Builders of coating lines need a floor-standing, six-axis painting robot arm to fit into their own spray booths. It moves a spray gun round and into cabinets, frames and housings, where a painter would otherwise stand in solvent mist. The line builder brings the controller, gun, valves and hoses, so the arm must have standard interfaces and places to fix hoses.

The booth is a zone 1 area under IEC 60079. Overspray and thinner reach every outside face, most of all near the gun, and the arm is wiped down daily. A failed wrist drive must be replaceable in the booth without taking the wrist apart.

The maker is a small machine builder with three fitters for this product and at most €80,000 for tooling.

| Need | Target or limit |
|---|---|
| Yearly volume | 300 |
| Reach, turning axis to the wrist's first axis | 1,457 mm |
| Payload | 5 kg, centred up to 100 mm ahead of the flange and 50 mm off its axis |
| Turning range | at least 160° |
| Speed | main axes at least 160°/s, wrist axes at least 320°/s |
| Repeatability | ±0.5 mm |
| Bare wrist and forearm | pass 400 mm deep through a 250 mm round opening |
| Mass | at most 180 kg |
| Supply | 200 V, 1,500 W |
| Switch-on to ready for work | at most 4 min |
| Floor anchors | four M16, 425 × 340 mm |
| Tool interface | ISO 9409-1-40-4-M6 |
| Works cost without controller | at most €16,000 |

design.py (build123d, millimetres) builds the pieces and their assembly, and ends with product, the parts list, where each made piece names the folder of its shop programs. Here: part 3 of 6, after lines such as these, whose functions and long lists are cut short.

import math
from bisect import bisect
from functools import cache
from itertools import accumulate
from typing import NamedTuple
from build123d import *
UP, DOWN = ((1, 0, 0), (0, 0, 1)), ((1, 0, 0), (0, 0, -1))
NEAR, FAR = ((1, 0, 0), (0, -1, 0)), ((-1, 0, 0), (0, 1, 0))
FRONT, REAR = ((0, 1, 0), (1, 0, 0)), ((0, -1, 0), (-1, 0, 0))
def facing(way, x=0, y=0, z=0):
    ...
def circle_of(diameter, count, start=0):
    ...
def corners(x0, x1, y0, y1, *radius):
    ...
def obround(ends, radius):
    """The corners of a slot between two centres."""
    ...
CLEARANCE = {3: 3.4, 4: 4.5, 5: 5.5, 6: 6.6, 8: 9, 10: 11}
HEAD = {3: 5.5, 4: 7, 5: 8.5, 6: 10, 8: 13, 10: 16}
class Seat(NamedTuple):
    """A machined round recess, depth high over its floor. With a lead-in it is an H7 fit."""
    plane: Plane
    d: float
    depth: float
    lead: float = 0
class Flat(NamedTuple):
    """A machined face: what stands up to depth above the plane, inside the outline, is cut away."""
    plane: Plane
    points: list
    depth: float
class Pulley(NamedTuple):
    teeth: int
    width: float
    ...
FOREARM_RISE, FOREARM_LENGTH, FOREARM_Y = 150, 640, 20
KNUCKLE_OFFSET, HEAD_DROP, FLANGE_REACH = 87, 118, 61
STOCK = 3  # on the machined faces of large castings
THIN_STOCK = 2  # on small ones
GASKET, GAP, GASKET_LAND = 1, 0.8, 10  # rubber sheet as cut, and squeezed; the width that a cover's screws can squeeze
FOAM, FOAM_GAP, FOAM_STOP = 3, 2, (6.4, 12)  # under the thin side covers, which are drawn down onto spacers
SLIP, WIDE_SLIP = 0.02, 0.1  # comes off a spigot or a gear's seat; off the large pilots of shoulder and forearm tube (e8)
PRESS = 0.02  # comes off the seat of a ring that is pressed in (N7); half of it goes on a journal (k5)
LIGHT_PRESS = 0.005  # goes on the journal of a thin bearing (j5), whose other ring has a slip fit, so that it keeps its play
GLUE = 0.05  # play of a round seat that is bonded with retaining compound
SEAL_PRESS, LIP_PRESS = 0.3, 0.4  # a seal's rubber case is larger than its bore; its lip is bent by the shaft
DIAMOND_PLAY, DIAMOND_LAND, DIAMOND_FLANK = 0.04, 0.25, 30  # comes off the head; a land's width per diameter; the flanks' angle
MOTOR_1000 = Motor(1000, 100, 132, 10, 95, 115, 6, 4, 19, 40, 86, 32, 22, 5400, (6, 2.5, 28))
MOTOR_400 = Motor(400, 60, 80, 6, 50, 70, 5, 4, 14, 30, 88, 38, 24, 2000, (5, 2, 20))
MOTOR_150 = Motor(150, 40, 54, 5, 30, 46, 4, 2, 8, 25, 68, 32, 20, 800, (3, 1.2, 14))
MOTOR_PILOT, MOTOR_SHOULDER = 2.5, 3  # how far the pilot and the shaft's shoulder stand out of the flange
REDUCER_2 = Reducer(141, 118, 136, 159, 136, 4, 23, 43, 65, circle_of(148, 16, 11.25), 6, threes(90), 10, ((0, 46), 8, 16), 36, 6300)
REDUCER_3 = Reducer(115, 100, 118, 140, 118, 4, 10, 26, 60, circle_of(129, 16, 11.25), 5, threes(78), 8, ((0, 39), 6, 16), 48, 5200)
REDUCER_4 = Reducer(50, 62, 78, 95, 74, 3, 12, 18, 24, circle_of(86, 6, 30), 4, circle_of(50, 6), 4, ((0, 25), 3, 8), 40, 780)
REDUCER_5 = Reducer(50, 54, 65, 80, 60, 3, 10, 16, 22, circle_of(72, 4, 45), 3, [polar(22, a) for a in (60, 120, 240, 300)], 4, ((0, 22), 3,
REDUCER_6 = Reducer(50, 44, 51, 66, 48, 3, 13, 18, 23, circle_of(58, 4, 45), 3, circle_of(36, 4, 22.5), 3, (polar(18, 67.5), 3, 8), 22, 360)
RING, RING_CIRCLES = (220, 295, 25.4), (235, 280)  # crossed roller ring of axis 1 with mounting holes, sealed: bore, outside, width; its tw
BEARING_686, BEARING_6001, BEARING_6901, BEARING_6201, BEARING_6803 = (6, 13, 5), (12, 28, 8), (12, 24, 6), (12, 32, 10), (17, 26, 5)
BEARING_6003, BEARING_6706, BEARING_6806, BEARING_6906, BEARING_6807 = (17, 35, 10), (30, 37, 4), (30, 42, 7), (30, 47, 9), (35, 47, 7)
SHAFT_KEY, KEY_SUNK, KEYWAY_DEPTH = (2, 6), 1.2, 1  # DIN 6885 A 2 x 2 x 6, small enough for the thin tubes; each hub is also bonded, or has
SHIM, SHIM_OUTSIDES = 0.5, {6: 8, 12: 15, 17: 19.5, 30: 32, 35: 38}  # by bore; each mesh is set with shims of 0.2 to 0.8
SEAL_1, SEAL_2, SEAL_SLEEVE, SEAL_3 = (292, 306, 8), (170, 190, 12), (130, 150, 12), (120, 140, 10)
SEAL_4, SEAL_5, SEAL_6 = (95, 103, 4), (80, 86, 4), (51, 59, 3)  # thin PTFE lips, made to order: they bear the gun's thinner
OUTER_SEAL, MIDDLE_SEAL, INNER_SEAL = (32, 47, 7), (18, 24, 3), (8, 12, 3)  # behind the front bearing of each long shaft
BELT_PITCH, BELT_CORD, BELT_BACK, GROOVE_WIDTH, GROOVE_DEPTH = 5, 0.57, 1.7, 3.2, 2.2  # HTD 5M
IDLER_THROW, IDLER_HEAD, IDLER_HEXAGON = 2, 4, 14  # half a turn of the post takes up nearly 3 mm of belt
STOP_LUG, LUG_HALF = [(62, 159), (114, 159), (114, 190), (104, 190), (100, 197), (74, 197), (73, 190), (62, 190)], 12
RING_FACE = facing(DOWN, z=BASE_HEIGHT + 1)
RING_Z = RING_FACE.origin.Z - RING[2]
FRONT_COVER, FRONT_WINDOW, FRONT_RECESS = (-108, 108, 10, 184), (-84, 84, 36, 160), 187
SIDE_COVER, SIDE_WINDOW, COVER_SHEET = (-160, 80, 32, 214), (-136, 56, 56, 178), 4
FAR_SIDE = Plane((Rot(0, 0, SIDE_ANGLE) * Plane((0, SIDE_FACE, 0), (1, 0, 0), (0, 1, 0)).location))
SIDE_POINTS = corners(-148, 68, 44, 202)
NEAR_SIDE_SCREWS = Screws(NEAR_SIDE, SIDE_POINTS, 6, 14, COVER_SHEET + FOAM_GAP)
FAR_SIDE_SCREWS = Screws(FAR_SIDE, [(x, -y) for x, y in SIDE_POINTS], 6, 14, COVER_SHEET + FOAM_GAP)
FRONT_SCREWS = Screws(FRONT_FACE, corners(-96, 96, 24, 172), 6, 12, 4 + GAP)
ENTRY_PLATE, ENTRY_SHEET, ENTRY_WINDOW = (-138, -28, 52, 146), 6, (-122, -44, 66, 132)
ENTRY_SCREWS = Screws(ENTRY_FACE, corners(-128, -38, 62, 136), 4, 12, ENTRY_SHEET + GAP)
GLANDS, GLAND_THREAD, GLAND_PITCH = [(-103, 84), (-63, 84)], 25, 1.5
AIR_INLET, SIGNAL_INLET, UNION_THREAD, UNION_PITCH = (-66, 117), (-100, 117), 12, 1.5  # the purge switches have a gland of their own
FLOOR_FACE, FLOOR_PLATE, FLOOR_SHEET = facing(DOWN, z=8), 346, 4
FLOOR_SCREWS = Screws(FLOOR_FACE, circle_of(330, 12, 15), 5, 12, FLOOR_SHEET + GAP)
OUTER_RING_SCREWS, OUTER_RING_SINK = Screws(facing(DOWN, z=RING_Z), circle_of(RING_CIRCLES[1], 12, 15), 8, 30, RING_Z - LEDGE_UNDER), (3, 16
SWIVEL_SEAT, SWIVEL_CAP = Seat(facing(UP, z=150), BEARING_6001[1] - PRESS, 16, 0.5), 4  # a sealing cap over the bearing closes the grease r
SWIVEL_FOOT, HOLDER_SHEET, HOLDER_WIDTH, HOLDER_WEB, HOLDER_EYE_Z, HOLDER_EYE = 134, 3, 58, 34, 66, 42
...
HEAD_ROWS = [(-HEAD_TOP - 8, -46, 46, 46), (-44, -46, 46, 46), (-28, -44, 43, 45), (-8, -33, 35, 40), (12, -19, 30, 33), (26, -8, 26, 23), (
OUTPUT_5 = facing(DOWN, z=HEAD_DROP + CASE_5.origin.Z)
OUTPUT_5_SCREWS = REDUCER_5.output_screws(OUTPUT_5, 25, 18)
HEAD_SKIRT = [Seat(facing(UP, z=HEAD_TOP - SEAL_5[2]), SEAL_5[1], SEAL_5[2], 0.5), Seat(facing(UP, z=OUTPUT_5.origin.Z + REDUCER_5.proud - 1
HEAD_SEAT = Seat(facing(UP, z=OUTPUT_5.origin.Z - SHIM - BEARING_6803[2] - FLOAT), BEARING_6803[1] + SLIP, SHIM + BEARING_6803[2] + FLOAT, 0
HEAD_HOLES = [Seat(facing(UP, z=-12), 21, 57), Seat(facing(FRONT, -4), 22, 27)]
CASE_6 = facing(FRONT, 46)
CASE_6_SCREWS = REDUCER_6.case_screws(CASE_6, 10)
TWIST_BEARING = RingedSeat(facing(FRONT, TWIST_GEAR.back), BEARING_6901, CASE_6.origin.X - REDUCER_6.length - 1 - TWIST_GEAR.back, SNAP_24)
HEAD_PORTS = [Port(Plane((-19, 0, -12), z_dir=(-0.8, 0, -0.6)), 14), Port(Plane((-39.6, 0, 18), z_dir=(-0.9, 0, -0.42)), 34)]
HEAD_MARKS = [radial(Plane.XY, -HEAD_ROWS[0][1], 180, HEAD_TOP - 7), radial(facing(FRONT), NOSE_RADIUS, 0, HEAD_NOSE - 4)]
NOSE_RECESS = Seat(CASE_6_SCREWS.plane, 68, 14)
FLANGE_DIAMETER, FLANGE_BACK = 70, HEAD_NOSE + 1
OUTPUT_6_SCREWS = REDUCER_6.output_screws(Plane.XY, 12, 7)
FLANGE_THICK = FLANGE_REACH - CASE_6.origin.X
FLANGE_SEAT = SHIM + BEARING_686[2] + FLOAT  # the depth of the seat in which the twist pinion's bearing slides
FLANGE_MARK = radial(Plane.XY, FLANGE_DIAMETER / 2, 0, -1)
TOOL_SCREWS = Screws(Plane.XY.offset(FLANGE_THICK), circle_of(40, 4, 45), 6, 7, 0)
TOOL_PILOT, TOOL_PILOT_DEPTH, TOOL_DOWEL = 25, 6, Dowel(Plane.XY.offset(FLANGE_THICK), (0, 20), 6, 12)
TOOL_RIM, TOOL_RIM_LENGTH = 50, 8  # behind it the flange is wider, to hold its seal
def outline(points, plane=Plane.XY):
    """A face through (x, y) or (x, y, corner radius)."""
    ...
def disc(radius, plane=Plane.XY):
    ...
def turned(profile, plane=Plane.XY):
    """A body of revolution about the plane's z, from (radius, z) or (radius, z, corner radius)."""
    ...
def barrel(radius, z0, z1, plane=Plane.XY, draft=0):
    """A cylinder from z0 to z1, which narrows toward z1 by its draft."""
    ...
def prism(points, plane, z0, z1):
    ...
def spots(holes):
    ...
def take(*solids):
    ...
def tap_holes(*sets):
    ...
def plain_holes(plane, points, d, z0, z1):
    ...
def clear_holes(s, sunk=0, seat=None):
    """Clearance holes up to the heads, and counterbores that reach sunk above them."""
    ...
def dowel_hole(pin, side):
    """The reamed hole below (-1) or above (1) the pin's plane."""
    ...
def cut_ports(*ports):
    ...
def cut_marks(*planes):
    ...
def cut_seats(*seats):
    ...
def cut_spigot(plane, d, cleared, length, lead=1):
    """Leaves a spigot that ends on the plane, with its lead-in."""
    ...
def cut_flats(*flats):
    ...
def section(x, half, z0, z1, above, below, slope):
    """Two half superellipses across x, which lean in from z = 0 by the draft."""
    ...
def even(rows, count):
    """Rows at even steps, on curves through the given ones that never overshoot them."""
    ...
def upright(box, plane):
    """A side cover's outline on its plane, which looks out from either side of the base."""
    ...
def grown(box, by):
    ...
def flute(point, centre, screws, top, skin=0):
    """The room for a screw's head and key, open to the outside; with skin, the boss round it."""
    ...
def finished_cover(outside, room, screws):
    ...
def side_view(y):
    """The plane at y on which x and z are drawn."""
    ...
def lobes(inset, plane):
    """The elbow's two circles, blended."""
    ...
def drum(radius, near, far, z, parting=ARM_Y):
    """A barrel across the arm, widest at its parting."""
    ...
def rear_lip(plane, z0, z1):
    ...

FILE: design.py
def rear_cap_body(wall):
    shifts = -bool(wall), 0, -wall
    with BuildPart() as body:
        loft([outline(corners(wall - half, half - wall, bottom + wall, top - wall, radius - wall), Plane.XY.offset(z + shift)) for (z, half, bottom, top, radius), shift in zip(REAR_CAP_ROWS, shifts)], ruled=True)
        fillet(body.faces().sort_by(Axis.Z)[-1].edges(), REAR_CAP_EDGE - wall)
        take(*(flute((x, y), (0, y) if abs(x) > abs(y) else (x, 0), REAR_SCREWS, REAR_CAP_DEPTH, wall and wall - 1) for x, y in REAR_FLUTES))
        if wall:
            take(rear_lip(Plane.XY, -THIN_STOCK - 2, REAR_LIP))
    return body.part


def make_rear_cap():
    return finished_cover(rear_cap_body(0), rear_cap_body(REAR_CAP_WALL), REAR_SCREWS)


TUBE_REAR, TUBE_FRONT = facing(DOWN, z=BOX_NOSE), facing(UP, z=TUBE_END)
TUBE_SPIGOT_FACE = Seat(TUBE_REAR.offset(SPIGOT_LENGTH), TUBE_SPIGOT + 10, STOCK + 1)
TUBE_FRONT_FACE = Seat(TUBE_FRONT, 2 * FLARE_RADIUS + 4, STOCK + 1)
TUBE_FRONT_SEAT = Seat(TUBE_FRONT.offset(-TUBE_FLANGE - STOCK - 1), TUBE_SPIGOT, TUBE_FLANGE + STOCK + 1, 1)
TUBE_BACK_FACE = Seat(TUBE_FRONT.reverse().offset(TUBE_FLANGE), 104, STOCK + 1)
TUBE_TAPS = TUBE_SCREWS.on(TUBE_REAR)
TUBE_CLEARS = WRIST_SCREWS.on(TUBE_FRONT.reverse())
TUBE_PINS = TUBE_DOWEL.on(TUBE_REAR.reverse()), WRIST_DOWEL.on(Plane(TUBE_FRONT.origin, (-1, 0, 0), (0, 0, -1)))


def forearm_tube_outside():
    rear, spigot = BOX_NOSE - STOCK, TUBE_SPIGOT / 2 + STOCK
    return turned([(0, rear - SPIGOT_LENGTH), (spigot, rear - SPIGOT_LENGTH), (spigot, rear), (TUBE_RADIUS, rear), (TUBE_RADIUS, FLARE_START, 60), (FLARE_RADIUS, FLARE_END - 6, 40), (FLARE_RADIUS, TUBE_END + STOCK), (0, TUBE_END + STOCK)])


def forearm_tube_room():
    inside, flange, rear = TUBE_RADIUS - TUBE_WALL, TUBE_END - TUBE_FLANGE - STOCK, BOX_NOSE - STOCK - SPIGOT_LENGTH - 1
    return turned([(0, rear), (TUBE_BORE / 2, rear), (TUBE_BORE / 2, BOX_NOSE + TUBE_RING), (inside + 0.5, BOX_NOSE + TUBE_RING, 3), (inside + 0.5, FLARE_START + 2, 60), (FLARE_RADIUS - TUBE_WALL - 1, flange, 4),
                   (TUBE_SPIGOT / 2 - STOCK, flange), (TUBE_SPIGOT / 2 - STOCK, TUBE_END + STOCK + 1), (0, TUBE_END + STOCK + 1)])

def make_forearm_tube():
    with BuildPart() as tube:
        add(forearm_tube_outside())
        take(forearm_tube_room())
        cut_seats(TUBE_SPIGOT_FACE, TUBE_FRONT_FACE, TUBE_FRONT_SEAT, TUBE_BACK_FACE)
        cut_spigot(TUBE_SPIGOT_FACE.plane, TUBE_SPIGOT - WIDE_SLIP, 2 * TUBE_RADIUS + 4, SPIGOT_LENGTH)
        tap_holes(TUBE_TAPS)
        clear_holes(TUBE_CLEARS)
        plain_holes(TUBE_REAR, TUBE_CLEARS.points, DRIVER_HOLE, -TUBE_RING - 4, 1)  # a key reaches the wrist's screws through these
        plain_holes(Plane.XY, [LANCE_AT], LANCE_SEAT, BOX_NOSE - 1, TUBE_END + 1)
        dowel_hole(TUBE_PINS[0], 1)
        dowel_hole(TUBE_PINS[1], 1)
    return tube.part


def make_purge_lance():
    return ring(*LANCE, *LANCE_ENDS)


# ---------------------------------------------------------------- wrist


def wrist_loft(rows, count):
    across = Plane((0, 0, 0), (1, 0, 0), (0, 1, 0))
    return Solid.make_loft([section(*row, math.tan(math.radians(2))).moved(across.location) for row in even(rows, count)])


@cache
def wrist_housing_outside():
    with BuildPart() as housing:
        add(wrist_loft(WRIST_ROWS, 22))
        take(turned([(0, -WRIST_FLAT), (SWEEP_RADIUS, -WRIST_FLAT, 4), (SWEEP_RADIUS + 3, 80), (0, 80)], facing(NEAR)))  # room for the head to swing
        add(barrel(WRIST_BOSS - 3, -WRIST_FLAT - 4, THIN_STOCK - CASE_4_SCREWS.plane.origin.Y, facing(NEAR), 3))
        take(turned([(TUBE_SPIGOT / 2 + THIN_STOCK, THIN_STOCK), (90, THIN_STOCK), (90, 20), (0, 20), (0, SPIGOT_LENGTH + THIN_STOCK), (TUBE_SPIGOT / 2 + THIN_STOCK, SPIGOT_LENGTH + THIN_STOCK)], WRIST_FACE))
    return housing.part


@cache
def wrist_housing_room():
    with BuildPart() as room:
        add(wrist_loft(WRIST_ROOM_ROWS, 6))
        take(barrel(*PINION_BOSS, facing(FRONT)))
        add(turned([(0, WRIST_START - SPIGOT_LENGTH - THIN_STOCK - 1), (TUBE_BORE / 2 - 1, WRIST_START - SPIGOT_LENGTH - THIN_STOCK - 1), (TUBE_BORE / 2 - 1, -SWEEP_RADIUS - 10), (26, -SWEEP_RADIUS), (26, PINION_BOSS[1] - 1), (GEAR_NECK, PINION_BOSS[1] + 7), (GEAR_NECK, -10), (0, -10)], facing(FRONT)))
        pilot, floor, mouth = REDUCER_4.pilot / 2 - THIN_STOCK, SLEEVE_GEAR.back + SLEEVE_BEARING.depth + THIN_STOCK, THIN_STOCK + 1 - CASE_4_SCREWS.plane.origin.Y
        add(turned([(0, -GEAR_ROOM_DEPTH), (GEAR_ROOM, -GEAR_ROOM_DEPTH, 12), (GEAR_ROOM, 14, 3), (GEAR_NECK + 0.5, 18), (GEAR_NECK + 0.5, floor), (pilot, floor), (pilot, mouth), (0, mouth)], facing(NEAR)))
    return room.part


WRIST_SPIGOT_FACE = Seat(WRIST_FACE.offset(SPIGOT_LENGTH), TUBE_SPIGOT + 10, THIN_STOCK + 1)
WRIST_BOSS_FACE = Seat(CASE_4_SCREWS.plane, 2 * WRIST_BOSS, THIN_STOCK + 1)
WRIST_LANCE_AT, WRIST_FLANGE = (-LANCE_AT[0], LANCE_AT[1]), WRIST_ROOM_ROWS[0][0] - WRIST_START


def make_wrist_housing():
    with BuildPart() as housing:
        add(wrist_housing_outside())
        take(wrist_housing_room())
        cut_seats(WRIST_SPIGOT_FACE, PINION_SEAT, PINION_BEARING.groove, PINION_HOLE, WRIST_BOSS_FACE, REDUCER_4.pilot_seat(CASE_4), SLEEVE_HOLE, SLEEVE_BEARING.seat, SLEEVE_BEARING.groove)
        cut_spigot(WRIST_SPIGOT_FACE.plane, TUBE_SPIGOT - WIDE_SLIP, 2 * FLARE_RADIUS + 4, SPIGOT_LENGTH)
        tap_holes(WRIST_SCREWS, CASE_4_SCREWS)
        dowel_hole(WRIST_DOWEL, -1)
        plain_holes(WRIST_FACE, [WRIST_LANCE_AT], LANCE_HOLE, -WRIST_FLANGE - 1, 1)
        cut_ports(*WRIST_PORTS, *DRAIN_PORTS, *HOSE_PORTS)
        cut_marks(WRIST_MARK)
    return housing.part


@cache
def knuckle_outside():
    near, far = KNUCKLE_SIDES[0] - THIN_STOCK, KNUCKLE_SIDES[1] + THIN_STOCK
    with BuildPart() as knuckle:
        add(drum(KNUCKLE_RADIUS, near, far, 0, 0))
        add(barrel(KNUCKLE_BOSS, -20, KNUCKLE_UNDER - THIN_STOCK).split(facing(FAR, y=near + 1)))
        split(bisect_by=Plane.XY.offset(KNUCKLE_UNDER - THIN_STOCK))
    return knuckle.part


@cache
def knuckle_room():
    near, far = KNUCKLE_SIDES[0] - THIN_STOCK - 1, KNUCKLE_SIDES[1] + THIN_STOCK + 1
    hole, web = BEND_HOLE / 2 - THIN_STOCK, KNUCKLE_WEB - THIN_STOCK
    with BuildPart() as room:
        add(turned([(0, near), (KNUCKLE_ROOM / 2, near), (KNUCKLE_ROOM / 2, web, 4), (hole, web), (hole, 31), (38, 31), (38, 36), (46, 36), (46, far), (0, far)], facing(FAR)))
        take(barrel(*BEND_BOSS, KNUCKLE_UNDER))
        add(barrel(hole, BEND_BOSS[1] + 1, KNUCKLE_UNDER - THIN_STOCK - 1))
    return room.part


KNUCKLE_FACES = [Seat(KNUCKLE_COVER.screws.plane, 2 * KNUCKLE_RADIUS + 24, THIN_STOCK + 1), Seat(facing(FAR, y=KNUCKLE_SIDES[1]), 2 * KNUCKLE_RADIUS + 4, THIN_STOCK + 1), Seat(CASE_5_SCREWS.plane, 112, THIN_STOCK + 1)]


def make_knuckle():
    with BuildPart() as knuckle:
        add(knuckle_outside())
        take(knuckle_room())
        cut_seats(*KNUCKLE_FACES, *KNUCKLE_SKIRT, REDUCER_4.output_seat(OUTPUT_4), KNUCKLE_SEAT, *KNUCKLE_HOLES, REDUCER_5.pilot_seat(CASE_5), BEND_BEARING.seat, BEND_BEARING.groove)
        clear_holes(OUTPUT_4_SCREWS, THIN_STOCK + 1)
        cut_ports(*KNUCKLE_PORTS)
        cut_marks(*KNUCKLE_MARKS)
        dowel_hole(REDUCER_4.pin(OUTPUT_4), 1)
        tap_holes(CASE_5_SCREWS, KNUCKLE_COVER.screws)
    return knuckle.part


@cache
def head_outside():
    wires = []
    for depth, rear, front, half in even(HEAD_ROWS, 14):
        plane = Plane(((rear + front) / 2, 0, 0), (0, 0, -1), (0, 1, 0))
        wires.append(section(depth, (front - rear) / 2, -half, half, 2, 2, math.tan(math.radians(2))).moved(plane.location))
    with BuildPart() as head:
        add(Solid.make_loft(wires))
        add(turned([(0, -6), (22, -6), (NOSE_RADIUS, 14, 20), (NOSE_RADIUS, HEAD_NOSE + THIN_STOCK), (0, HEAD_NOSE + THIN_STOCK)], facing(FRONT)))
        split(bisect_by=facing(DOWN, z=HEAD_TOP + THIN_STOCK))
    return head.part


@cache
def head_room():
    top, nose = HEAD_TOP + THIN_STOCK + 1, HEAD_NOSE + 12
    with BuildPart() as room:
        add(turned([(0, -9), (8, -9), (8, 48), (38, 48), (38, top), (0, top)]))
        add(turned([(0, 0), (8.5, 0), (8.5, 30), (31, 30), (31, nose), (0, nose)], facing(FRONT)))
    return room.part


HEAD_TOP_FACE = Seat(facing(UP, z=HEAD_TOP), 100, THIN_STOCK + 1)
HEAD_NOSE_FACE = Seat(facing(FRONT, HEAD_NOSE), 2 * HEAD_CHIN + 2, 14)


def make_head():
    with BuildPart() as head:
        add(head_outside())
        take(head_room())
        cut_seats(HEAD_TOP_FACE, *HEAD_SKIRT, REDUCER_5.output_seat(OUTPUT_5), HEAD_SEAT, *HEAD_HOLES, HEAD_NOSE_FACE, NOSE_RECESS, REDUCER_6.pilot_seat(CASE_6), TWIST_BEARING.seat, TWIST_BEARING.groove)
        cut_ports(*HEAD_PORTS)
        cut_marks(*HEAD_MARKS)
        clear_holes(OUTPUT_5_SCREWS, 66)
        dowel_hole(REDUCER_5.pin(OUTPUT_5), 1)
        tap_holes(CASE_6_SCREWS)
    return head.part


# ---------------------------------------------------------------- sheet pieces and gaskets


def sheet(face, thickness, *cutouts):
    with BuildPart() as plate:
        extrude(face, thickness, dir=(0, 0, 1))
        for cutout in cutouts:
            extrude(cutout, thickness, dir=(0, 0, 1), mode=Mode.SUBTRACT)
    return plate.part


def rounds(points, d):
    return [disc(d / 2, Plane((*point, 0))) for point in points]


def bolt_holes(screws):
    return rounds(screws.points, CLEARANCE[screws.size])


def threads_in(*sets):
    return [hole for screws in sets for hole in rounds(screws.points, screws.size)]


def seen_on(plane, screws):
    """The same screws, with their points measured on another plane."""
    return screws._replace(plane=plane, points=[tuple(plane.to_local_coords(spot.position))[:2] for spot in spots(screws)])


def make_near_side_cover():
    return sheet(outline(corners(*SIDE_COVER, 8)), COVER_SHEET, outline(corners(*ENTRY_WINDOW, 8)), *bolt_holes(NEAR_SIDE_SCREWS), *threads_in(ENTRY_SCREWS))


def make_far_side_cover():
    port = seen_on(FAR_SIDE, EXHAUST_SCREWS._replace(points=[(0, 0)]))
    return sheet(outline(corners(*upright(SIDE_COVER, FAR_SIDE), 8)), COVER_SHEET, *bolt_holes(FAR_SIDE_SCREWS), *bolt_holes(seen_on(FAR_SIDE, EXHAUST_SCREWS)), *rounds(port.points, EXHAUST_PORT + 1))


def make_entry_plate():
    return sheet(outline(corners(*ENTRY_PLATE, 8)), ENTRY_SHEET, *bolt_holes(ENTRY_SCREWS), *rounds(GLANDS, GLAND_THREAD), *rounds([AIR_INLET, SIGNAL_INLET], UNION_THREAD))


FLOOR_TAPS = [seen_on(Plane.XY, screws) for screws in (BRACKET_SCREWS, BASE_BOARD_SCREWS, BATTERY_SCREWS, MANIFOLD_SCREWS, BASE_CLIP_SCREWS)]


def make_floor_plate():
    return sheet(disc(FLOOR_PLATE / 2), FLOOR_SHEET, *bolt_holes(FLOOR_SCREWS), *threads_in(*FLOOR_TAPS))


def make_turret_lid():
    return sheet(disc(LID_SEAT.d / 2 - 1), LID_SHEET, *bolt_holes(LID_SCREWS), *rounds(LID_UNIONS, UNION_THREAD))


def ring_gasket(outside, inside, screws):
    return sheet(disc(outside), GASKET, disc(inside), *bolt_holes(screws))


def notched(box, notch):
    """A window that leaves room for a screw in each corner."""
    x0, x1, y0, y1 = box
    a0, a1, b0, b1 = grown(box, -notch)
    return [(a0, y0, 2), (a1, y0, 2), (a1, b0, 9), (x1, b0, 2), (x1, b1, 2), (a1, b1, 9), (a1, y1, 2), (a0, y1, 2), (a0, b1, 9), (x0, b1, 2), (x0, b0, 2), (a0, b0, 9)]


SIDE_GASKET_WINDOW, SIDE_GASKET_EYE = notched(grown(SIDE_COVER, -GASKET_LAND), 13), FOAM_STOP[1] + 0.5


def make_side_gasket():
    return sheet(outline(corners(*SIDE_COVER, 8)), FOAM, outline(SIDE_GASKET_WINDOW), *rounds(SIDE_POINTS, SIDE_GASKET_EYE))


def make_exhaust_gasket():
    return sheet(outline(corners(-EXHAUST[0] / 2 + 3, EXHAUST[0] / 2 - 3, -17, 17, 12)), GASKET, disc(EXHAUST_PORT / 2 + 0.5), *bolt_holes(EXHAUST_SCREWS))


def make_entry_gasket():
    return sheet(outline(corners(*ENTRY_PLATE, 8)), GASKET, outline(corners(*ENTRY_WINDOW, 8)), *bolt_holes(ENTRY_SCREWS))


def make_front_gasket():
    return eyed_gasket(outline(corners(*FRONT_COVER, 8)), outline(corners(*grown(FRONT_COVER, -GASKET_LAND), 3)), FRONT_SCREWS)


def narrow_gasket(screws):
    """A ring on the screws' circle."""
    radius = math.hypot(*screws.points[0])
    return ring_gasket(radius + GASKET_LAND / 2, radius - GASKET_LAND / 2, screws)


def make_floor_gasket():
    return narrow_gasket(FLOOR_SCREWS)


def make_lid_gasket():
    return narrow_gasket(LID_SCREWS)


def make_shoulder_gasket():
    return ring_gasket(NEAR_COVER.radius, CHEEK_BORE / 2, NEAR_COVER.screws)


def make_elbow_gasket():
    return sheet(lobes(1, Plane.XY), GASKET, lobes(BELT_CASE_WALL, Plane.XY), *bolt_holes(ELBOW_SCREWS))


def eyed_gasket(face, opening, screws):
    """A narrow frame with an eye round each screw."""
    eyes = rounds(screws.points, CLEARANCE[screws.size] + 5)
    return sheet(face, GASKET, opening.cut(*eyes), *bolt_holes(screws))


def make_motor_cap_gasket():
    return eyed_gasket(disc(MOTOR_CAP.radius), disc(MOTOR_3_BARREL - 6.5), MOTOR_CAP.screws)


def make_ear_gasket():
    return ring_gasket(EAR_CAP.radius, EAR_ROOM / 2, EAR_CAP.screws)


def make_rear_gasket():
    wide, high = BOX_HALF, (BOX_TOP - BOX_BOTTOM) / 2 - 0.5
    return eyed_gasket(outline(corners(-wide, wide, -high, high, BOX_EDGE + 2)), outline(REAR_OPENING), REAR_SCREWS)


def make_knuckle_gasket():
    return ring_gasket(KNUCKLE_COVER.radius - 0.5, KNUCKLE_ROOM / 2 + 0.5, KNUCKLE_COVER.screws)


HOLDER_TAIL, HOLDER_REACH = -8, -28


def make_cable_holder():
    """Keeps the harness on axis 1 and swivels with it."""
    t, top, low = HOLDER_SHEET, SWIVEL_FOOT, HOLDER_EYE_Z
    side = [(HOLDER_TAIL, top), (HOLDER_WEB, top, 2 * t), (HOLDER_WEB, low, 2 * t), (HOLDER_REACH, low), (HOLDER_REACH, low + t), (HOLDER_WEB - t, low + t, t), (HOLDER_WEB - t, top - t, t), (HOLDER_TAIL, top - t)]
    with BuildPart() as holder:
        extrude(outline(side, side_view(0)), HOLDER_WIDTH / 2, both=True)
        clear_holes(HOLDER_SCREW)
        take(barrel(HOLDER_EYE / 2, low - 1, low + t + 1))
    return holder.part


PLUG_WINDOW = corners(-43, 43, CONNECTOR_LEVEL - 18, CONNECTOR_LEVEL + 18, 2)


def make_connector_bracket():
    t = BRACKET_SHEET
    side = [(0, 0, 2 * t), (BRACKET_FOOT, 0), (BRACKET_FOOT, t), (t, t, t), (t, BRACKET_HEIGHT), (0, BRACKET_HEIGHT)]
    with BuildPart() as bracket:
        extrude(outline(side, side_view(0)), BRACKET_WIDTH / 2, both=True)
        clear_holes(BRACKET_SCREWS.on(Plane.XY))
        take(prism(PLUG_WINDOW, facing(FRONT), -1, t + 1))
        plain_holes(facing(FRONT, z=CONNECTOR_LEVEL), CONNECTOR_SCREWS.points, CLEARANCE[CONNECTOR_SCREWS.size], -1, t + 1)
    return bracket.part


def make_encoder_board():
    return sheet(outline(corners(-BOARD[0] / 2, BOARD[0] / 2, -BOARD[1] / 2, BOARD[1] / 2, BOARD_RADIUS)), BOARD[2], *rounds(BOARD_POINTS, BOARD_HOLE))


# ---------------------------------------------------------------- milled pieces


def make_drive_plate():
    with BuildPart() as plate:
        add(prism(PLATE_OUTLINE, Plane.XY, *PLATE))
        cut_seats(PLATE_SEAT)
        for pin in BRIDGE_DOWELS:
            plain_holes(pin.plane, [pin.point], pin.d, -1, PLATE[1] - PLATE[0] + 1)
        plain_holes(Plane.XY, PLATE_POINTS, CLEARANCE[PLATE_SCREWS.size], PLATE[0] - 1, PLATE[1] + 1)
        for screws in PLATE_TAPS:
            plain_holes(screws.plane, screws.points, screws.size, PLATE[0] - PLATE[1] - 1, 1)
    return plate.part


PLATE_TAPS = [BRIDGE_SCREWS, SLIDE_SCREWS[0], SLIDE_SCREWS[1].on(SLIDE_FACES[1].offset(-SLIDE_SPACER[1]))]
PLATE_POINTS = [(-x, y) for x, y in PLATE_SCREWS.points]
BRIDGE_FLOOR = MOTOR_6.origin.Z + BRIDGE_WEB
BRIDGE_OUTLINE = [(-BRIDGE_OUTSIDE, MOTOR_6.origin.Z, 2), (BRIDGE_OUTSIDE, MOTOR_6.origin.Z, 2), (BRIDGE_OUTSIDE, PLATE[0]), (BRIDGE_INSIDE, PLATE[0]), (BRIDGE_INSIDE, BRIDGE_FLOOR, BRIDGE_FILLET),
                  (-BRIDGE_INSIDE, BRIDGE_FLOOR, BRIDGE_FILLET), (-BRIDGE_INSIDE, PLATE[0]), (-BRIDGE_OUTSIDE, PLATE[0])]


def make_motor_bridge():
    """Carries motor 6 in line with the inner shaft, the encoder board, and the harness's clip."""
    with BuildPart() as bridge:
        extrude(outline(BRIDGE_OUTLINE, facing(FRONT)), BRIDGE_WIDTH / 2, both=True)
        cut_seats(BRIDGE_SEAT)
        clear_holes(BRIDGE_SCREWS, BRIDGE_SUNK + 1)
        tap_holes(ARM_BOARD_SCREWS, FOREARM_CLIP_SCREW)
        for pin in BRIDGE_PIN_HOLES:
            dowel_hole(pin, -1)
        plain_holes(MOTOR_6_SCREWS.plane, MOTOR_6_SCREWS.points, MOTOR_6_SCREWS.size, -BRIDGE_WEB - 3, 1)
    return bridge.part


SLIDE_TOP = Plane.XY.offset(SLIDE_THICK)
SLIDE_PILOTS = [Seat(plane.offset(-SLIDE_THICK - 1), MOTOR_150.pilot, SLIDE_THICK + 1, 0.5) for plane in (SLIDE_TOP, facing(DOWN))]
SLIDE_SLOTS = [Flat(Plane.XY.offset(-0.5), obround([(x + end, y) for end in SLIDE_SLOT], CLEARANCE[SLIDE_SCREWS[0].size] / 2), SLIDE_THICK + 1) for x, y in SLIDE_POINTS]
SLIDE_TAPS = [MOTOR_4_SCREWS._replace(plane=SLIDE_TOP, points=circle_of(MOTOR_150.circle, 4, 45)), MOTOR_SOCKET_SCREWS[0].on(Plane(SLIDE_TOP.location * Pos(*SOCKET_AT)))]


def make_motor_slide():
    """Both faces are alike: it is turned over for the other side."""
    with BuildPart() as slide:
        add(prism(SLIDE_OUTLINE, Plane.XY, 0, SLIDE_THICK))
        cut_seats(*SLIDE_PILOTS)
        cut_flats(*SLIDE_SLOTS)
        plain_holes(SLIDE_TOP, [SOCKET_AT], SOCKET_HOLE, -SLIDE_THICK, 0)
        for screws in SLIDE_TAPS:
            plain_holes(screws.plane, screws.points, screws.size, -SLIDE_THICK, 0)
    return slide.part


def stop_half(x):
    """Half the length of a stop block, so far from axis 1."""
    return x * math.tan(math.radians(STOP_BEVEL)) - (LUG_HALF + STOP_GAP) / math.cos(math.radians(STOP_BEVEL))


BLOCK_DOWEL = STOP_DOWELS[0]._replace(plane=Plane.XY, point=(STOP_RADIUS, 0))


def make_stop_block():
    inner, outer = STOP_RADIUS - STOP_BAR[0] / 2, STOP_RADIUS + STOP_BAR[0] / 2
    with BuildPart() as block:
        add(prism([(x, side * stop_half(x)) for x, side in ((inner, -1), (outer, -1), (outer, 1), (inner, 1))], Plane.XY, -STOP_BAR[1], 0))
        plain_holes(Plane.XY, STOP_HOLES, CLEARANCE[STOP_SCREWS.size], -STOP_BAR[1], 0)
        plain_holes(Plane.XY, [BLOCK_DOWEL.point], BLOCK_DOWEL.d, -STOP_BAR[1], 0)
        tap_holes(*CRUSH_SCREWS)
    return block.part


# ---------------------------------------------------------------- turned pieces


def chamfered(points):
    """A turned profile from (radius, z) or (radius, z, chamfer)."""
    out = []
    for before, here, after in zip(points[-1:] + points[:-1], points, points[1:] + points[:1]):
        corner = Vector(*here[:2])
        out += [tuple(corner + (Vector(*other[:2]) - corner).normalized() * here[2])[:2] for other in (before, after)] if len(here) > 2 else [here]
    return out


def tube_profile(bore, outside, z0, z1, chamfer=0.5):
    return chamfered(corners(bore / 2, outside / 2, z0, z1, chamfer))


GUARD_PROFILE = tube_profile(*GUARD, *GUARD_ENDS, 0.6)
ELBOW_TUBE_PROFILE = tube_profile(*ELBOW_TUBE, *ELBOW_TUBE_ENDS, 0.6)
TRACK_PROFILE = tube_profile(TRACK_BORE, SEAL_3[0], 0, TRACK_LENGTH, 0.6)
CRUSH_PROFILE = chamfered([(CLEARANCE[CRUSH_SCREWS[0].size] / 2, 0), (CRUSH_CUP[1] / 2, 0), (CRUSH_CUP[1] / 2, CRUSH_CUP[2], 0.6), (CRUSH_CUP[0] / 2, CRUSH_CUP[2]), (CRUSH_CUP[0] / 2, CRUSH_FLOOR), (CLEARANCE[CRUSH_SCREWS[0].size] / 2, CRUSH_FLOOR)])

SWIVEL_NECK, SWIVEL_JOURNAL = SWIVEL_SEAT.plane.origin.Z + BEARING_6001[2], BEARING_6001[0] + PRESS / 2
SWIVEL_PROFILE = chamfered([(0, SWIVEL_FOOT), (SWIVEL_JOURNAL / 2, SWIVEL_FOOT, 0.5), (SWIVEL_JOURNAL / 2, SWIVEL_NECK), (8, SWIVEL_NECK), (8, SWIVEL_NECK + 3, 0.5), (0, SWIVEL_NECK + 3)])


def make_guard_tube():
    return turned(GUARD_PROFILE)


def make_elbow_tube():
    return turned(ELBOW_TUBE_PROFILE)


def make_crush_cup():
    return turned(CRUSH_PROFILE)


def make_seal_track():
    return turned(TRACK_PROFILE)


HEXAGON_CORNER = IDLER_HEXAGON / math.cos(math.radians(30))
POST_HEXAGON = [(*corner, 1) for corner in circle_of(HEXAGON_CORNER, 6)]


def post_profile(idler):
    r, head, top = (BEARING_6201[0] - GLUE) / 2, math.ceil(HEXAGON_CORNER) / 2, idler.screws.grip
    return chamfered([(0, 0), (r, 0, 0.4), (r, idler.journal), (head, idler.journal), (head, top), (0, top)])


def make_elbow_idler_post():
    """A spanner turns it about its screw, which then clamps it."""
    with BuildPart() as post:
        add(turned(post_profile(ELBOW_IDLER)))
        add(prism(POST_HEXAGON, Plane.XY, 0, ELBOW_IDLER.screws.grip), mode=Mode.INTERSECT)
        clear_holes(ELBOW_IDLER.screws._replace(plane=Plane.XY, points=[(IDLER_THROW, 0)]))
    return post.part


def make_swivel_pin():
    with BuildPart() as pin:
        add(turned(SWIVEL_PROFILE))
        tap_holes(HOLDER_SCREW)
    return pin.part


CUP_PLACE = on_shoulder(FAR, 0)
CUP_FOOT, CUP_FLOOR, CUP_SHOULDER = CASE_2_SCREWS.plane.origin.Y, OUTPUT_2_Y + REDUCER_2.length + 1, CUP_SCREWS.plane.origin.Y
CUP_PROFILE = chamfered([(REDUCER_2.pilot / 2, CUP_FOOT, 1), ((SEAL_2[0] - WIDE_SLIP) / 2, CUP_FOOT, 2), ((SEAL_2[0] - WIDE_SLIP) / 2, CUP_SHOULDER), (CHEEK_BORE / 2 - 0.5, CUP_SHOULDER), (CHEEK_BORE / 2 - 0.5, CUP_SHOULDER + CUP_FLANGE, 1),
                         (CUP_ROOM / 2, CUP_SHOULDER + CUP_FLANGE, 2), (CUP_ROOM / 2, MOTOR_2_Y), (MOTOR_1000.pilot / 2, MOTOR_2_Y, 0.5), (MOTOR_1000.pilot / 2, CUP_FLOOR), (REDUCER_2.pilot / 2, CUP_FLOOR)])


def within(place, screws):
    """The same screws, or port, in the coordinates of a piece that stands on the place."""
    return screws._replace(plane=Plane(place.location.inverse() * screws.plane.location))


CUP_PORT = within(CUP_PLACE, FILL_2)


def make_shoulder_cup():
    """Carries reducer 2 and its motor into the hub of the lower arm."""
    motor = within(CUP_PLACE, MOTOR_2_SCREWS)
    with BuildPart() as cup:
        add(turned(CUP_PROFILE))
        clear_holes(within(CUP_PLACE, CUP_SCREWS))
        tap_holes(within(CUP_PLACE, CASE_2_SCREWS))
        plain_holes(motor.plane, motor.points, motor.size, CUP_FLOOR - MOTOR_2_Y - 1, 1)
        cut_ports(CUP_PORT)
    return cup.part


SLEEVE_LENGTH = SLEEVE_END - SLEEVE_SCREWS.plane.origin.Y
SLEEVE_PROFILE = chamfered([(SLEEVE_BORE / 2, -SLEEVE_LENGTH, 2), ((SEAL_SLEEVE[0] - WIDE_SLIP) / 2, -SLEEVE_LENGTH, 1.5), ((SEAL_SLEEVE[0] - WIDE_SLIP) / 2, 0), (SLEEVE_FLANGE / 2, 0), (SLEEVE_FLANGE / 2, SLEEVE_THICK, 0.5), (SLEEVE_BORE / 2, SLEEVE_THICK, 2)])


def make_seal_sleeve():
    with BuildPart() as sleeve:
        add(turned(SLEEVE_PROFILE))
        clear_holes(SLEEVE_SCREWS.on(Plane.XY))
    return sleeve.part


FLANGE_SKIRT = FLANGE_BACK - CASE_6.origin.X
FLANGE_PROFILE = chamfered([(0, FLANGE_SEAT), ((BEARING_686[1] + SLIP) / 2, FLANGE_SEAT), ((BEARING_686[1] + SLIP) / 2, 0, 0.3),
                            (REDUCER_6.output / 2, 0), (REDUCER_6.output / 2, 1 - REDUCER_6.proud, 0.5), (REDUCER_6.body / 2 + 1, 1 - REDUCER_6.proud), (REDUCER_6.body / 2 + 1, FLANGE_SKIRT + SEAL_6[2]),
                            (SEAL_6[1] / 2, FLANGE_SKIRT + SEAL_6[2]), (SEAL_6[1] / 2, FLANGE_SKIRT, 0.5), (FLANGE_DIAMETER / 2, FLANGE_SKIRT, 0.5), (FLANGE_DIAMETER / 2, FLANGE_THICK - TOOL_RIM_LENGTH, 2),
                            (TOOL_RIM / 2, FLANGE_THICK - TOOL_RIM_LENGTH), (TOOL_RIM / 2, FLANGE_THICK, 0.5),
                            (TOOL_PILOT / 2, FLANGE_THICK, 0.5), (TOOL_PILOT / 2, FLANGE_THICK - TOOL_PILOT_DEPTH), (0, FLANGE_THICK - TOOL_PILOT_DEPTH)])


def make_tool_flange():
    with BuildPart() as flange:
        add(turned(FLANGE_PROFILE))
        cut_marks(FLANGE_MARK)
        tap_holes(TOOL_SCREWS)
        clear_holes(OUTPUT_6_SCREWS, FLANGE_THICK)
        dowel_hole(TOOL_DOWEL, -1)
        dowel_hole(REDUCER_6.pin(Plane.XY), 1)
    return flange.part


# ---------------------------------------------------------------- shafts, gears and pulleys

SET_SCREW, SET_SCREW_LENGTH = 3, 4


class Shaft(NamedTuple):
    """A turned profile, (diameter of the seat, z of the middle) for each key, and (diameter, from, to) for each track that is ground into it."""
    profile: list
    keys: list
    tracks: tuple = ()


def ends_of(profile):
    return min(z for _, z in profile), max(z for _, z in profile)


def key_plane(d, z):
    """The floor of a keyseat."""
    return facing(FRONT, d / 2 - KEY_SUNK, 0, z)


def key_outline(play=0):
    wide, long = ((size - play) / 2 for size in SHAFT_KEY)
    return corners(-wide, wide, -long, long, wide)


def cut_keyseats(design):
    take(*(prism(key_outline(), key_plane(*key), 0, SHAFT_KEY[0]) for key in design.keys))


def keyway(width, top, z0, z1, plane=Plane.XY):
    return prism(corners(0, top, -width / 2, width / 2), plane, z0, z1)


def shaft_keyway(bore):
    """Width, and height from the axis."""
    return SHAFT_KEY[0], bore / 2 + KEYWAY_DEPTH


def motor_keyway(motor):
    return motor.key[0], motor.shaft / 2 + motor.key[1] + 0.3


def shaft(design):
    with BuildPart() as part:
        add(turned(design.profile))
        for d, z0, z1 in design.tracks:
            take(ring(d, d + 2, z0, z1))
        cut_keyseats(design)
    return part.part


def journal(bearing, end, shoulder):
    """From a shaft's end to a shoulder: the seat of a hub, then that of a bearing."""
    way = math.copysign(1, shoulder - end)
    seat, fit, start = (bearing[0] - SLIP) / 2, (bearing[0] + LIGHT_PRESS) / 2, shoulder - way * bearing[2]
    return [(seat, end, 0.3), (seat, start - way * 0.5), (fit, start), (fit, shoulder)]


def between(body, rear, front):
    """Two journals and the body that joins their shoulders."""
    return [*rear, (body / 2, rear[-1][1]), (body / 2, front[-1][1]), *reversed(front)]


def seated_bore(bore, bearing, ends, floors):
    """A tube's inside from the second end to the first, with a bearing's seat in each."""
    seat = (bearing[1] + SLIP) / 2
    return [(seat, ends[1], 0.3), (seat, floors[1]), (bore / 2, floors[1]), (bore / 2, floors[0]), (seat, floors[0]), (seat, ends[0], 0.3)]


def geared(gear, bearing, apex, way):
    """The journal of a gear whose apex lies at that z; the shaft runs from it along way."""
    return journal(bearing, apex + way * gear.shaft_end, apex + way * (gear.back + bearing[2]))


def tube_shaft(tube, rear, front, bearing, plays, keys):
    ends = rear[0][1], front[0][1]
    floors = ends[0] + bearing[2] + plays[0], ends[1] - bearing[2] - plays[1]
    return Shaft(chamfered(between(tube[1], rear, front) + seated_bore(tube[0], bearing, ends, floors)), keys)


def seal_track(seal, front, length):
    """It ends at the front journal's shoulder."""
    return seal[0] - TRACK_GROUND, front[-1][1] - length, front[-1][1]


def long_tube(tube, rear, front, track, bearing, seal, keys):
    """Behind the bearing in its front end lies the seat of the next shaft's seal."""
    ends = rear[0][1], front[0][1]
    floor = ends[1] - bearing[2]
    inside = seated_bore(tube[0], bearing, ends, (ends[0] + bearing[2] + FLOAT, floor))
    inside[2:3] = [(seal[1] / 2, floor, 0.2), (seal[1] / 2, floor - seal[2]), (tube[0] / 2, floor - seal[2])]
    return Shaft(chamfered(between(tube[1], rear, front) + inside), keys, (track,))


def solid_shaft(body, rear, front, keys, *tracks):
    return Shaft(chamfered([(0, rear[0][1]), *rear, *body, *reversed(front), (0, front[0][1])]), [(SMALL.bore, z) for z in keys], tracks)


def inner_shaft():
    """Only the bar's core makes a shoulder, so that it bears on the inner rings alone."""
    rear, front = journal(BEARING_686, INNER_END, MIDDLE_END + BEARING_686[2]), geared(SMALL, BEARING_686, FOREARM_LENGTH, -1)
    (_, z0), (_, z1), r, step = rear[-1], front[-1], SHORT_BAR / 2, (INNER_BAR - SHORT_BAR) / 2
    body = [(r, z0), (r + step, z0 + step), (r + step, z1 - NESTED_TRACK - 2 * step), (r, z1 - NESTED_TRACK - step), (r, z1)]
    groove = (STEADY_BUSH[0], BUSH_Z - END_PLAY, BUSH_Z + STEADY_BUSH[2] + END_PLAY)
    return solid_shaft(body, rear, front, [COUPLING_KEYS[1][-1], FOREARM_LENGTH - SMALL.key_at], seal_track(INNER_SEAL, front, NESTED_TRACK), groove)


def short_shaft(span):
    rear, front = geared(SMALL, BEARING_686, 0, 1), geared(SMALL, BEARING_686, span, -1)
    return solid_shaft([(SHORT_BAR / 2, end[-1][1]) for end in (rear, front)], rear, front, [SMALL.key_at, span - SMALL.key_at])


# The bearings between the long shafts are bonded into the front ends and slide in the rear ones.
OUTER_FRONT, MIDDLE_FRONT, BUSH_Z = geared(LARGE, BEARING_6906, FOREARM_LENGTH, -1), geared(MIDDLE, BEARING_6803, FOREARM_LENGTH, -1), (FOREARM_LENGTH + INNER_END - STEADY_BUSH[2]) // 2
OUTER_SHAFT = long_tube(OUTER_TUBE, journal(BEARING_6806, OUTER_END, PLATE_BEARING_Z + BEARING_6806[2]), OUTER_FRONT, seal_track(OUTER_SEAL, OUTER_FRONT, OUTER_TRACK), BEARING_6803, MIDDLE_SEAL,
                        [(LARGE.bore, OUTER_KEY_AT), (LARGE.bore, FOREARM_LENGTH - LARGE.key_at)])
MIDDLE_SHAFT = long_tube(MIDDLE_TUBE, journal(BEARING_6803, MIDDLE_END, OUTER_END + BEARING_6803[2]), MIDDLE_FRONT, seal_track(MIDDLE_SEAL, MIDDLE_FRONT, NESTED_TRACK), BEARING_686, INNER_SEAL,
                         [(MIDDLE.bore, WRIST_KEY_AT), (MIDDLE.bore, FOREARM_LENGTH - MIDDLE.key_at)])
INNER_SHAFT = inner_shaft()
CROSS_TUBE = tube_shaft(SHORT_TUBE, geared(MIDDLE, BEARING_6803, 0, 1), geared(MIDDLE, BEARING_6803, KNUCKLE_OFFSET, -1), BEARING_686, (END_PLAY / 2,) * 2,
                        [(MIDDLE.bore, MIDDLE.key_at), (MIDDLE.bore, KNUCKLE_OFFSET - MIDDLE.key_at)])
# from its gear's apex to the back of each wave generator, which stops on a shoulder, and to its face
WAVE_4, WAVE_5 = (-CASE_4.origin.Y - REDUCER_4.length, -CASE_4.origin.Y), (-CASE_5.origin.Z - REDUCER_5.length, -CASE_5.origin.Z)
WAVE_6 = (CASE_6.origin.X - REDUCER_6.length + 1, CASE_6.origin.X)
BEND_TUBE = tube_shaft(SHORT_TUBE, geared(MIDDLE, BEARING_6003, 0, 1), [((MIDDLE.bore - SLIP) / 2, HEAD_DROP - MIDDLE.shaft_end, 0.3), ((MIDDLE.bore - SLIP) / 2, WAVE_5[0])], BEARING_686, (END_PLAY / 2,) * 2,
                       [(MIDDLE.bore, MIDDLE.key_at), (MIDDLE.bore, sum(WAVE_5) / 2)])
CROSS_SHAFT, DROP_SHAFT = short_shaft(KNUCKLE_OFFSET), short_shaft(HEAD_DROP)


def make_outer_shaft():
    return shaft(OUTER_SHAFT)


def make_middle_shaft():
    return shaft(MIDDLE_SHAFT)


def make_inner_shaft():
    return shaft(INNER_SHAFT)


def make_cross_tube():
    return shaft(CROSS_TUBE)


def make_bend_tube():
    return shaft(BEND_TUBE)


def make_cross_shaft():
    return shaft(CROSS_SHAFT)


def make_drop_shaft():
    return shaft(DROP_SHAFT)


def set_screw_hole(z, reach, size=SET_SCREW):
    take(barrel(size / 2, 0, reach, facing(FRONT, z=z)))


def half_gap(pitch_radius, module, backlash, radius):
    """Half the angle of an involute tooth gap at a radius; inside the base circle the flanks are radial."""
    pressure = math.radians(PRESSURE_ANGLE)
    roll = math.acos(min(pitch_radius * math.cos(pressure) / radius, 1))
    return (math.pi * module / 2 + backlash) / (2 * pitch_radius) - (math.tan(pressure) - pressure) + math.tan(roll) - roll


def cone_distance(gear):
    return MITRE_MODULE * gear.teeth / math.sqrt(2)


def on_cone(gear, along, high, aside=0):
    """A point of a mitre gear: along its pitch cone from the apex, above it and beside the middle of a gap, the last two as at the heel."""
    k = along / cone_distance(gear)
    return Vector((along + k * high) / math.sqrt(2), k * aside, (k * high - along) / math.sqrt(2))


def mitre_flank(gear, high):
    """(high, aside) of a gap's flank on the back cone."""
    heel = cone_distance(gear)
    angle = half_gap(heel, MITRE_MODULE, MITRE_BACKLASH, heel + high)
    return (heel + high) * math.cos(angle) - heel, (heel + high) * math.sin(angle)


def mitre_rim(gear):
    """From the hub's back over the teeth to the foot of their toe."""
    heel = cone_distance(gear)
    rim = [on_cone(gear, along, high) for along, high in ((heel, -MITRE_ROOT - 0.6), (heel, MITRE_TIP), (heel - MITRE_FACE, MITRE_TIP), (heel - MITRE_FACE, -MITRE_ROOT - 0.3))]
    rim = [(round(p.X, 2), round(p.Z, 2)) for p in rim]
    return [(gear.hub / 2, SHIM - gear.back, 0.3), (gear.hub / 2, rim[0][1]), *rim]


def mitre_profile(gear):
    rim, r = mitre_rim(gear), gear.bore / 2
    return chamfered([(r, SHIM - gear.back, 0.3), *rim, (r, rim[-1][1])])


def pinion_shank(gear, seat, wave, end):
    """From its end, over the seat of the wave generator and the journal of the bearing, to the teeth; both are bonded on."""
    r, fit = (seat - SLIP) / 2, (gear.bore - SLIP) / 2
    return [(r, -end, 0.3), (r, -wave[0]), (fit, -wave[0], 0.3), (fit, SHIM - gear.back), *mitre_rim(gear)]


def wave_sleeve():
    end, toe, floor = WAVE_4[1] + SHIM + BEARING_6706[2], mitre_rim(SLEEVE_GEAR)[-1][1], MIDDLE.back + BEARING_6803[2] + END_PLAY / 2
    inside = seated_bore(SLEEVE_BORE_4, BEARING_6803, (-end, toe), (floor - KNUCKLE_OFFSET, -floor))
    return Shaft(chamfered(pinion_shank(SLEEVE_GEAR, LARGE.bore, WAVE_4, end) + inside), [(LARGE.bore, -KNUCKLE_OFFSET / 2)])


def twist_pinion():
    """The bearing on its tail goes on inside the head, where no anvil reaches, so it is slid on and bonded."""
    shoulder, r = WAVE_6[1] + SHIM, (BEARING_686[0] - SLIP) / 2
    tail = [(0, -shoulder - BEARING_686[2]), (r, -shoulder - BEARING_686[2], 0.3), (r, -shoulder)]
    shank = pinion_shank(TWIST_GEAR, TWIST_SEAT, WAVE_6, shoulder)
    return Shaft(chamfered([*tail, *shank, (0, shank[-1][1])]), [(TWIST_SEAT, -sum(WAVE_6) / 2)])


WAVE_SLEEVE, TWIST_PINION = wave_sleeve(), twist_pinion()


def mitre_gap(gear, along):
    root, pitch, tip = (mitre_flank(gear, high) for high in (-MITRE_ROOT, 0, MITRE_TIP + 0.3))
    root = (-MITRE_ROOT, root[1])
    left, right = ([on_cone(gear, along, high, side * aside) for high, aside in (root, pitch, tip)] for side in (1, -1))
    return Wire([Edge.make_three_point_arc(*left), Edge.make_line(left[2], right[2]), Edge.make_three_point_arc(*right[::-1]), Edge.make_line(right[0], left[0])])


def cut_teeth(gear):
    """A tooth stands over the keyway."""
    heel = cone_distance(gear)
    gap = Solid.make_loft([mitre_gap(gear, along) for along in (heel - MITRE_FACE - 0.3, heel + 0.3)], ruled=True)
    take(*(gap.moved(spot) for spot in PolarLocations(0, gear.teeth, 180 / gear.teeth)))


def mitre_gear(gear):
    with BuildPart() as wheel:
        add(turned(mitre_profile(gear)))
        cut_teeth(gear)
        take(keyway(*shaft_keyway(gear.bore), -gear.back, 0))
    return wheel.part


def pinion(design, gear):
    with BuildPart() as part:
        add(turned(design.profile))
        cut_teeth(gear)
        cut_keyseats(design)
    return part.part


def make_wave_sleeve():
    return pinion(WAVE_SLEEVE, SLEEVE_GEAR)


def make_twist_pinion():
    return pinion(TWIST_PINION, TWIST_GEAR)


def make_small_mitre_gear():
    return mitre_gear(SMALL)


def make_middle_mitre_gear():
    return mitre_gear(MIDDLE)


def make_large_mitre_gear():
    return mitre_gear(LARGE)


class PulleyBlank(NamedTuple):
    """A turned profile, and the grooves that run from an open end to the flange."""
    profile: list
    pulley: Pulley
    open_end: float
    flange: float


def pulley_blank(pulley, bore, z, way, flange_side, open_side=()):
    """The teeth start at z and run along way to the flange; each side is a list of (radius, z) outward from them."""
    root, r = z + way * pulley.width, pulley.radius
    rim = [(r, z), (r, root), (r + 2, root), (r + 2, root + way * PULLEY_FLANGE)]
    points = [*reversed(open_side), *rim, *flange_side]
    return PulleyBlank(chamfered([(bore / 2, points[0][1], 0.3), *points, (bore / 2, points[-1][1], 0.3)]), pulley, z, root)


BELT_3_START = INPUT_3_END - BELT_3_Y  # from the end of the reducer's input
INPUT_3_NECK = REDUCER_3.wave - 4
ELBOW_PULLEY = pulley_blank(PULLEY_3, INPUT_3_BORE, BELT_3_START + PULLEY_3.width + PULLEY_FLANGE, -1, [(PULLEY_3_HUB / 2, BELT_3_START), (PULLEY_3_HUB / 2, -3, 0.5), (INPUT_3_NECK / 2, -3, 0.5), (INPUT_3_NECK / 2, 0)])
MOTOR_3_BELT = MOTOR_3.origin.Y - BELT_3_Y + PULLEY_FLANGE
ELBOW_MOTOR_PULLEY = pulley_blank(PULLEY_3_MOTOR, MOTOR_400.shaft, MOTOR_3_BELT, 1, [], [(12, MOTOR_3_BELT), (12, MOTOR_3_BELT - 3, 0.3)])
OUTER_PULLEY = pulley_blank(PULLEY_4, LARGE.bore, BELT_4_Z - PULLEY_4.width, 1, [(PULLEY_4_HUB / 2, BELT_4_Z + PULLEY_FLANGE), (PULLEY_4_HUB / 2, PLATE_BEARING_Z - SHIM, 0.3)])
WRIST_PULLEY = pulley_blank(PULLEY_5, MIDDLE.bore, BELT_5_Z - PULLEY_5.width, 1, [(PULLEY_5_HUB / 2, BELT_5_Z + PULLEY_FLANGE), (PULLEY_5_HUB / 2, OUTER_END - SHIM, 0.3)])
WRIST_MOTOR_PULLEY = pulley_blank(PULLEY_MOTOR, MOTOR_150.shaft, WRIST_BELT_START, 1,  # it stops on the motor shaft's shoulder, and is bored for all of that shaft
                                  [(MOTOR_PULLEY_HUB / 2, WRIST_BELT_START + PULLEY_MOTOR.width + PULLEY_FLANGE), (MOTOR_PULLEY_HUB / 2, MOTOR_150.reach, 0.5)],
                                  [(MOTOR_PULLEY_HUB / 2, WRIST_BELT_START), (MOTOR_PULLEY_HUB / 2, MOTOR_SHOULDER, 0.3)])
ELBOW_PULLEY_SCREW_AT, SMALL_PULLEY_SCREW_AT = MOTOR_3_BELT + 5, 21  # each motor pulley's set screw bears on the key


def toothed(blank):
    r, half = blank.pulley.radius, GROOVE_WIDTH / 2
    groove = [(r - GROOVE_DEPTH, -half, half - 0.05), (r + 1, -half), (r + 1, half), (r - GROOVE_DEPTH, half, half - 0.05)]
    with BuildPart() as pulley:
        add(turned(blank.profile))
        with PolarLocations(0, blank.pulley.teeth):
            add(prism(groove, Plane.XY, blank.flange, blank.open_end + math.copysign(0.2, blank.open_end - blank.flange)), mode=Mode.SUBTRACT)
    return pulley.part


def make_elbow_pulley():
    with BuildPart() as pulley:
        add(toothed(ELBOW_PULLEY))
        clear_holes(PULLEY_3_SCREWS.on(Plane.XY))
    return pulley.part


def keyed_pulley(blank, way, screw_at):
    with BuildPart() as pulley:
        add(toothed(blank))
        take(keyway(*way, *ends_of(blank.profile)))
        set_screw_hole(screw_at, blank.pulley.radius + 1)
    return pulley.part


def make_elbow_motor_pulley():
    return keyed_pulley(ELBOW_MOTOR_PULLEY, motor_keyway(MOTOR_400), ELBOW_PULLEY_SCREW_AT)


def make_outer_pulley():
    return keyed_pulley(OUTER_PULLEY, shaft_keyway(LARGE.bore), OUTER_KEY_AT)


def make_wrist_pulley():
    return keyed_pulley(WRIST_PULLEY, shaft_keyway(MIDDLE.bore), WRIST_KEY_AT)


def make_wrist_motor_pulley():
    return keyed_pulley(WRIST_MOTOR_PULLEY, motor_keyway(MOTOR_150), SMALL_PULLEY_SCREW_AT)


# ---------------------------------------------------------------- bought parts


def socket(across, z0, z1):
    return prism(circle_of(across / math.cos(math.radians(30)), 6), Plane.XY, z0, z1)


KEY = {3: 2.5, 4: 3, 5: 4, 6: 5, 8: 6, 10: 8}
BUTTON = {4: (7.6, 2.2), 5: (9.5, 2.75), 6: (10.5, 3.3)}  # ISO 7380 heads


@cache
def screw(standard, size, length):
    r = size / 2
    tip = [(0, -length), (r - 0.12 * size, -length), (r, 0.12 * size - length), (r, 0)]
    if standard == "ISO4026":
        return turned([*tip, (0, 0)]).cut(socket(size / 2, -0.4 * length, 1))
    if standard == "ISO7380":
        wide, high = BUTTON[size]
        return turned([*tip, (wide / 2, 0), (wide / 2, 0.15 * high), (0.36 * wide, 0.8 * high, high), (0.2 * wide, high), (0, high)]).cut(socket(KEY[size] - 1, 0.4 * high, high + 1))
    head = HEAD[size] / 2
    return turned([*tip, (head, 0), (head, 0.9 * size), (head - 0.1 * size, size), (0, size)]).cut(socket(KEY[size], 0.45 * size, size + 1))


@cache
def dowel(d, length):
    return turned(chamfered([(0, 0), (d / 2, 0, d / 10), (d / 2, length, d / 10), (0, length)]))


@cache
def diamond_pin(d, length, head=None):
    """The lower half is its shank (m6); the lands of its head face along y."""
    head = head or d
    shank, r, land, tip = (d + PRESS / 2) / 2, (head - DIAMOND_PLAY) / 2, head * DIAMOND_LAND / 2, d / 10
    high = math.sqrt(r ** 2 - land ** 2)
    half_width = land + high * math.tan(math.radians(DIAMOND_FLANK))
    with BuildPart() as pin:
        add(turned(chamfered([(0, 0), (shank, 0, tip), (shank, length / 2), (r, length / 2), (r, length, tip), (0, length)])))
        with BuildSketch(Plane.XY.offset(length / 2)):
            Circle(head)
            Polygon(*(p for side in (1, -1) for p in ((side * half_width, 0), (0, side * half_width / math.tan(math.radians(DIAMOND_FLANK))))), align=None, mode=Mode.SUBTRACT)
        extrude(amount=length / 2, mode=Mode.SUBTRACT)
    return pin.part


def ring(bore, outside, z0, z1):
    return turned(corners(bore / 2, outside / 2, z0, z1))


@cache
def bearing_inner(size):
    bore, outside, width = size
    race = bore / 2 + 0.16 * (outside - bore)
    return turned(chamfered([(bore / 2, 0, 0.3), (race, 0), (race, width), (bore / 2, width, 0.3)]))


@cache
def bearing_outer(size):
    bore, outside, width = size
    race = bore / 2 + 0.16 * (outside - bore) + 0.03
    return turned(chamfered([(race, 0), (outside / 2, 0, 0.3), (outside / 2, width, 0.3), (race, width)]))


def make_key():
    return prism(key_outline(SLIP), Plane.XY, 0, SHAFT_KEY[0])


@cache
def shim(bore):
    return ring(bore + 0.05, SHIM_OUTSIDES[bore], 0, SHIM)


def snap_ring(seat):
    bore, outside, thick = seat.ring
    return ring(bore, outside, 0, thick).cut(keyway(outside / 6, outside, -1, thick + 1))


RACE, RACE_PLAY = (RING[0] + RING[1]) / 4, 0.05
RACE_Z = RING_Z + RING[2] / 2


def race_ridge(play):
    return [(RACE + play - 1, RACE_Z - 4), (RACE + play + 3, RACE_Z), (RACE + play - 1, RACE_Z + 4)]


def make_ring_inner():
    top = RING_FACE.origin.Z
    with BuildPart() as inner:
        add(turned(chamfered([(RING[0] / 2, RING_Z), (RACE - 1, RING_Z), *race_ridge(0), (RACE - 1, top), (RING[0] / 2, top, 0.6)])))
        clear_holes(INNER_RING_SCREWS)
    return inner.part


def make_ring_outer():
    top, race, edge = RING_FACE.origin.Z, RACE + RACE_PLAY - 1, RACE + 0.5
    with BuildPart() as outer:
        add(turned([(edge, top), (RING[1] / 2, top), (RING[1] / 2, RING_Z), (edge, RING_Z), (edge, RACE_Z - 7), (race, RACE_Z - 7), *race_ridge(RACE_PLAY), (race, RACE_Z + 7), (edge, RACE_Z + 7)]))
        tap_holes(OUTER_RING_SCREWS)
    return outer.part


def lip_seal(size):
    """Its back is z = width."""
    r0, r1, width = size[0] / 2, (size[1] + SEAL_PRESS) / 2, size[2]
    t = min((r1 - r0) / 3, 2)
    return turned([(r1, 0), (r1, width), (r0 + t / 2, width), (r0 - LIP_PRESS, width / 3), (r0 + t, width / 4), (r0 + 1.2 * t, width - t), (r1 - t, width - t), (r1 - t, 0)])


def make_ring_seal():
    """It is stretched onto the turret, and its lip slides on the base."""
    r0, r1, high, foot = (SEAL_1[0] - SEAL_PRESS) / 2, SEAL_1[1] / 2, SEAL_1[2], SEAL_1[2] - SKIRT_Z + RING_CLEAR
    return turned([(r0, high), (r1 - 2, high), (r1 - 2, foot + 0.5), (r1 - 2.8, foot), (r1, 0.4), (r1 - 0.8, -LIP_PRESS), (r1 - 4.5, foot), (r0, foot)])
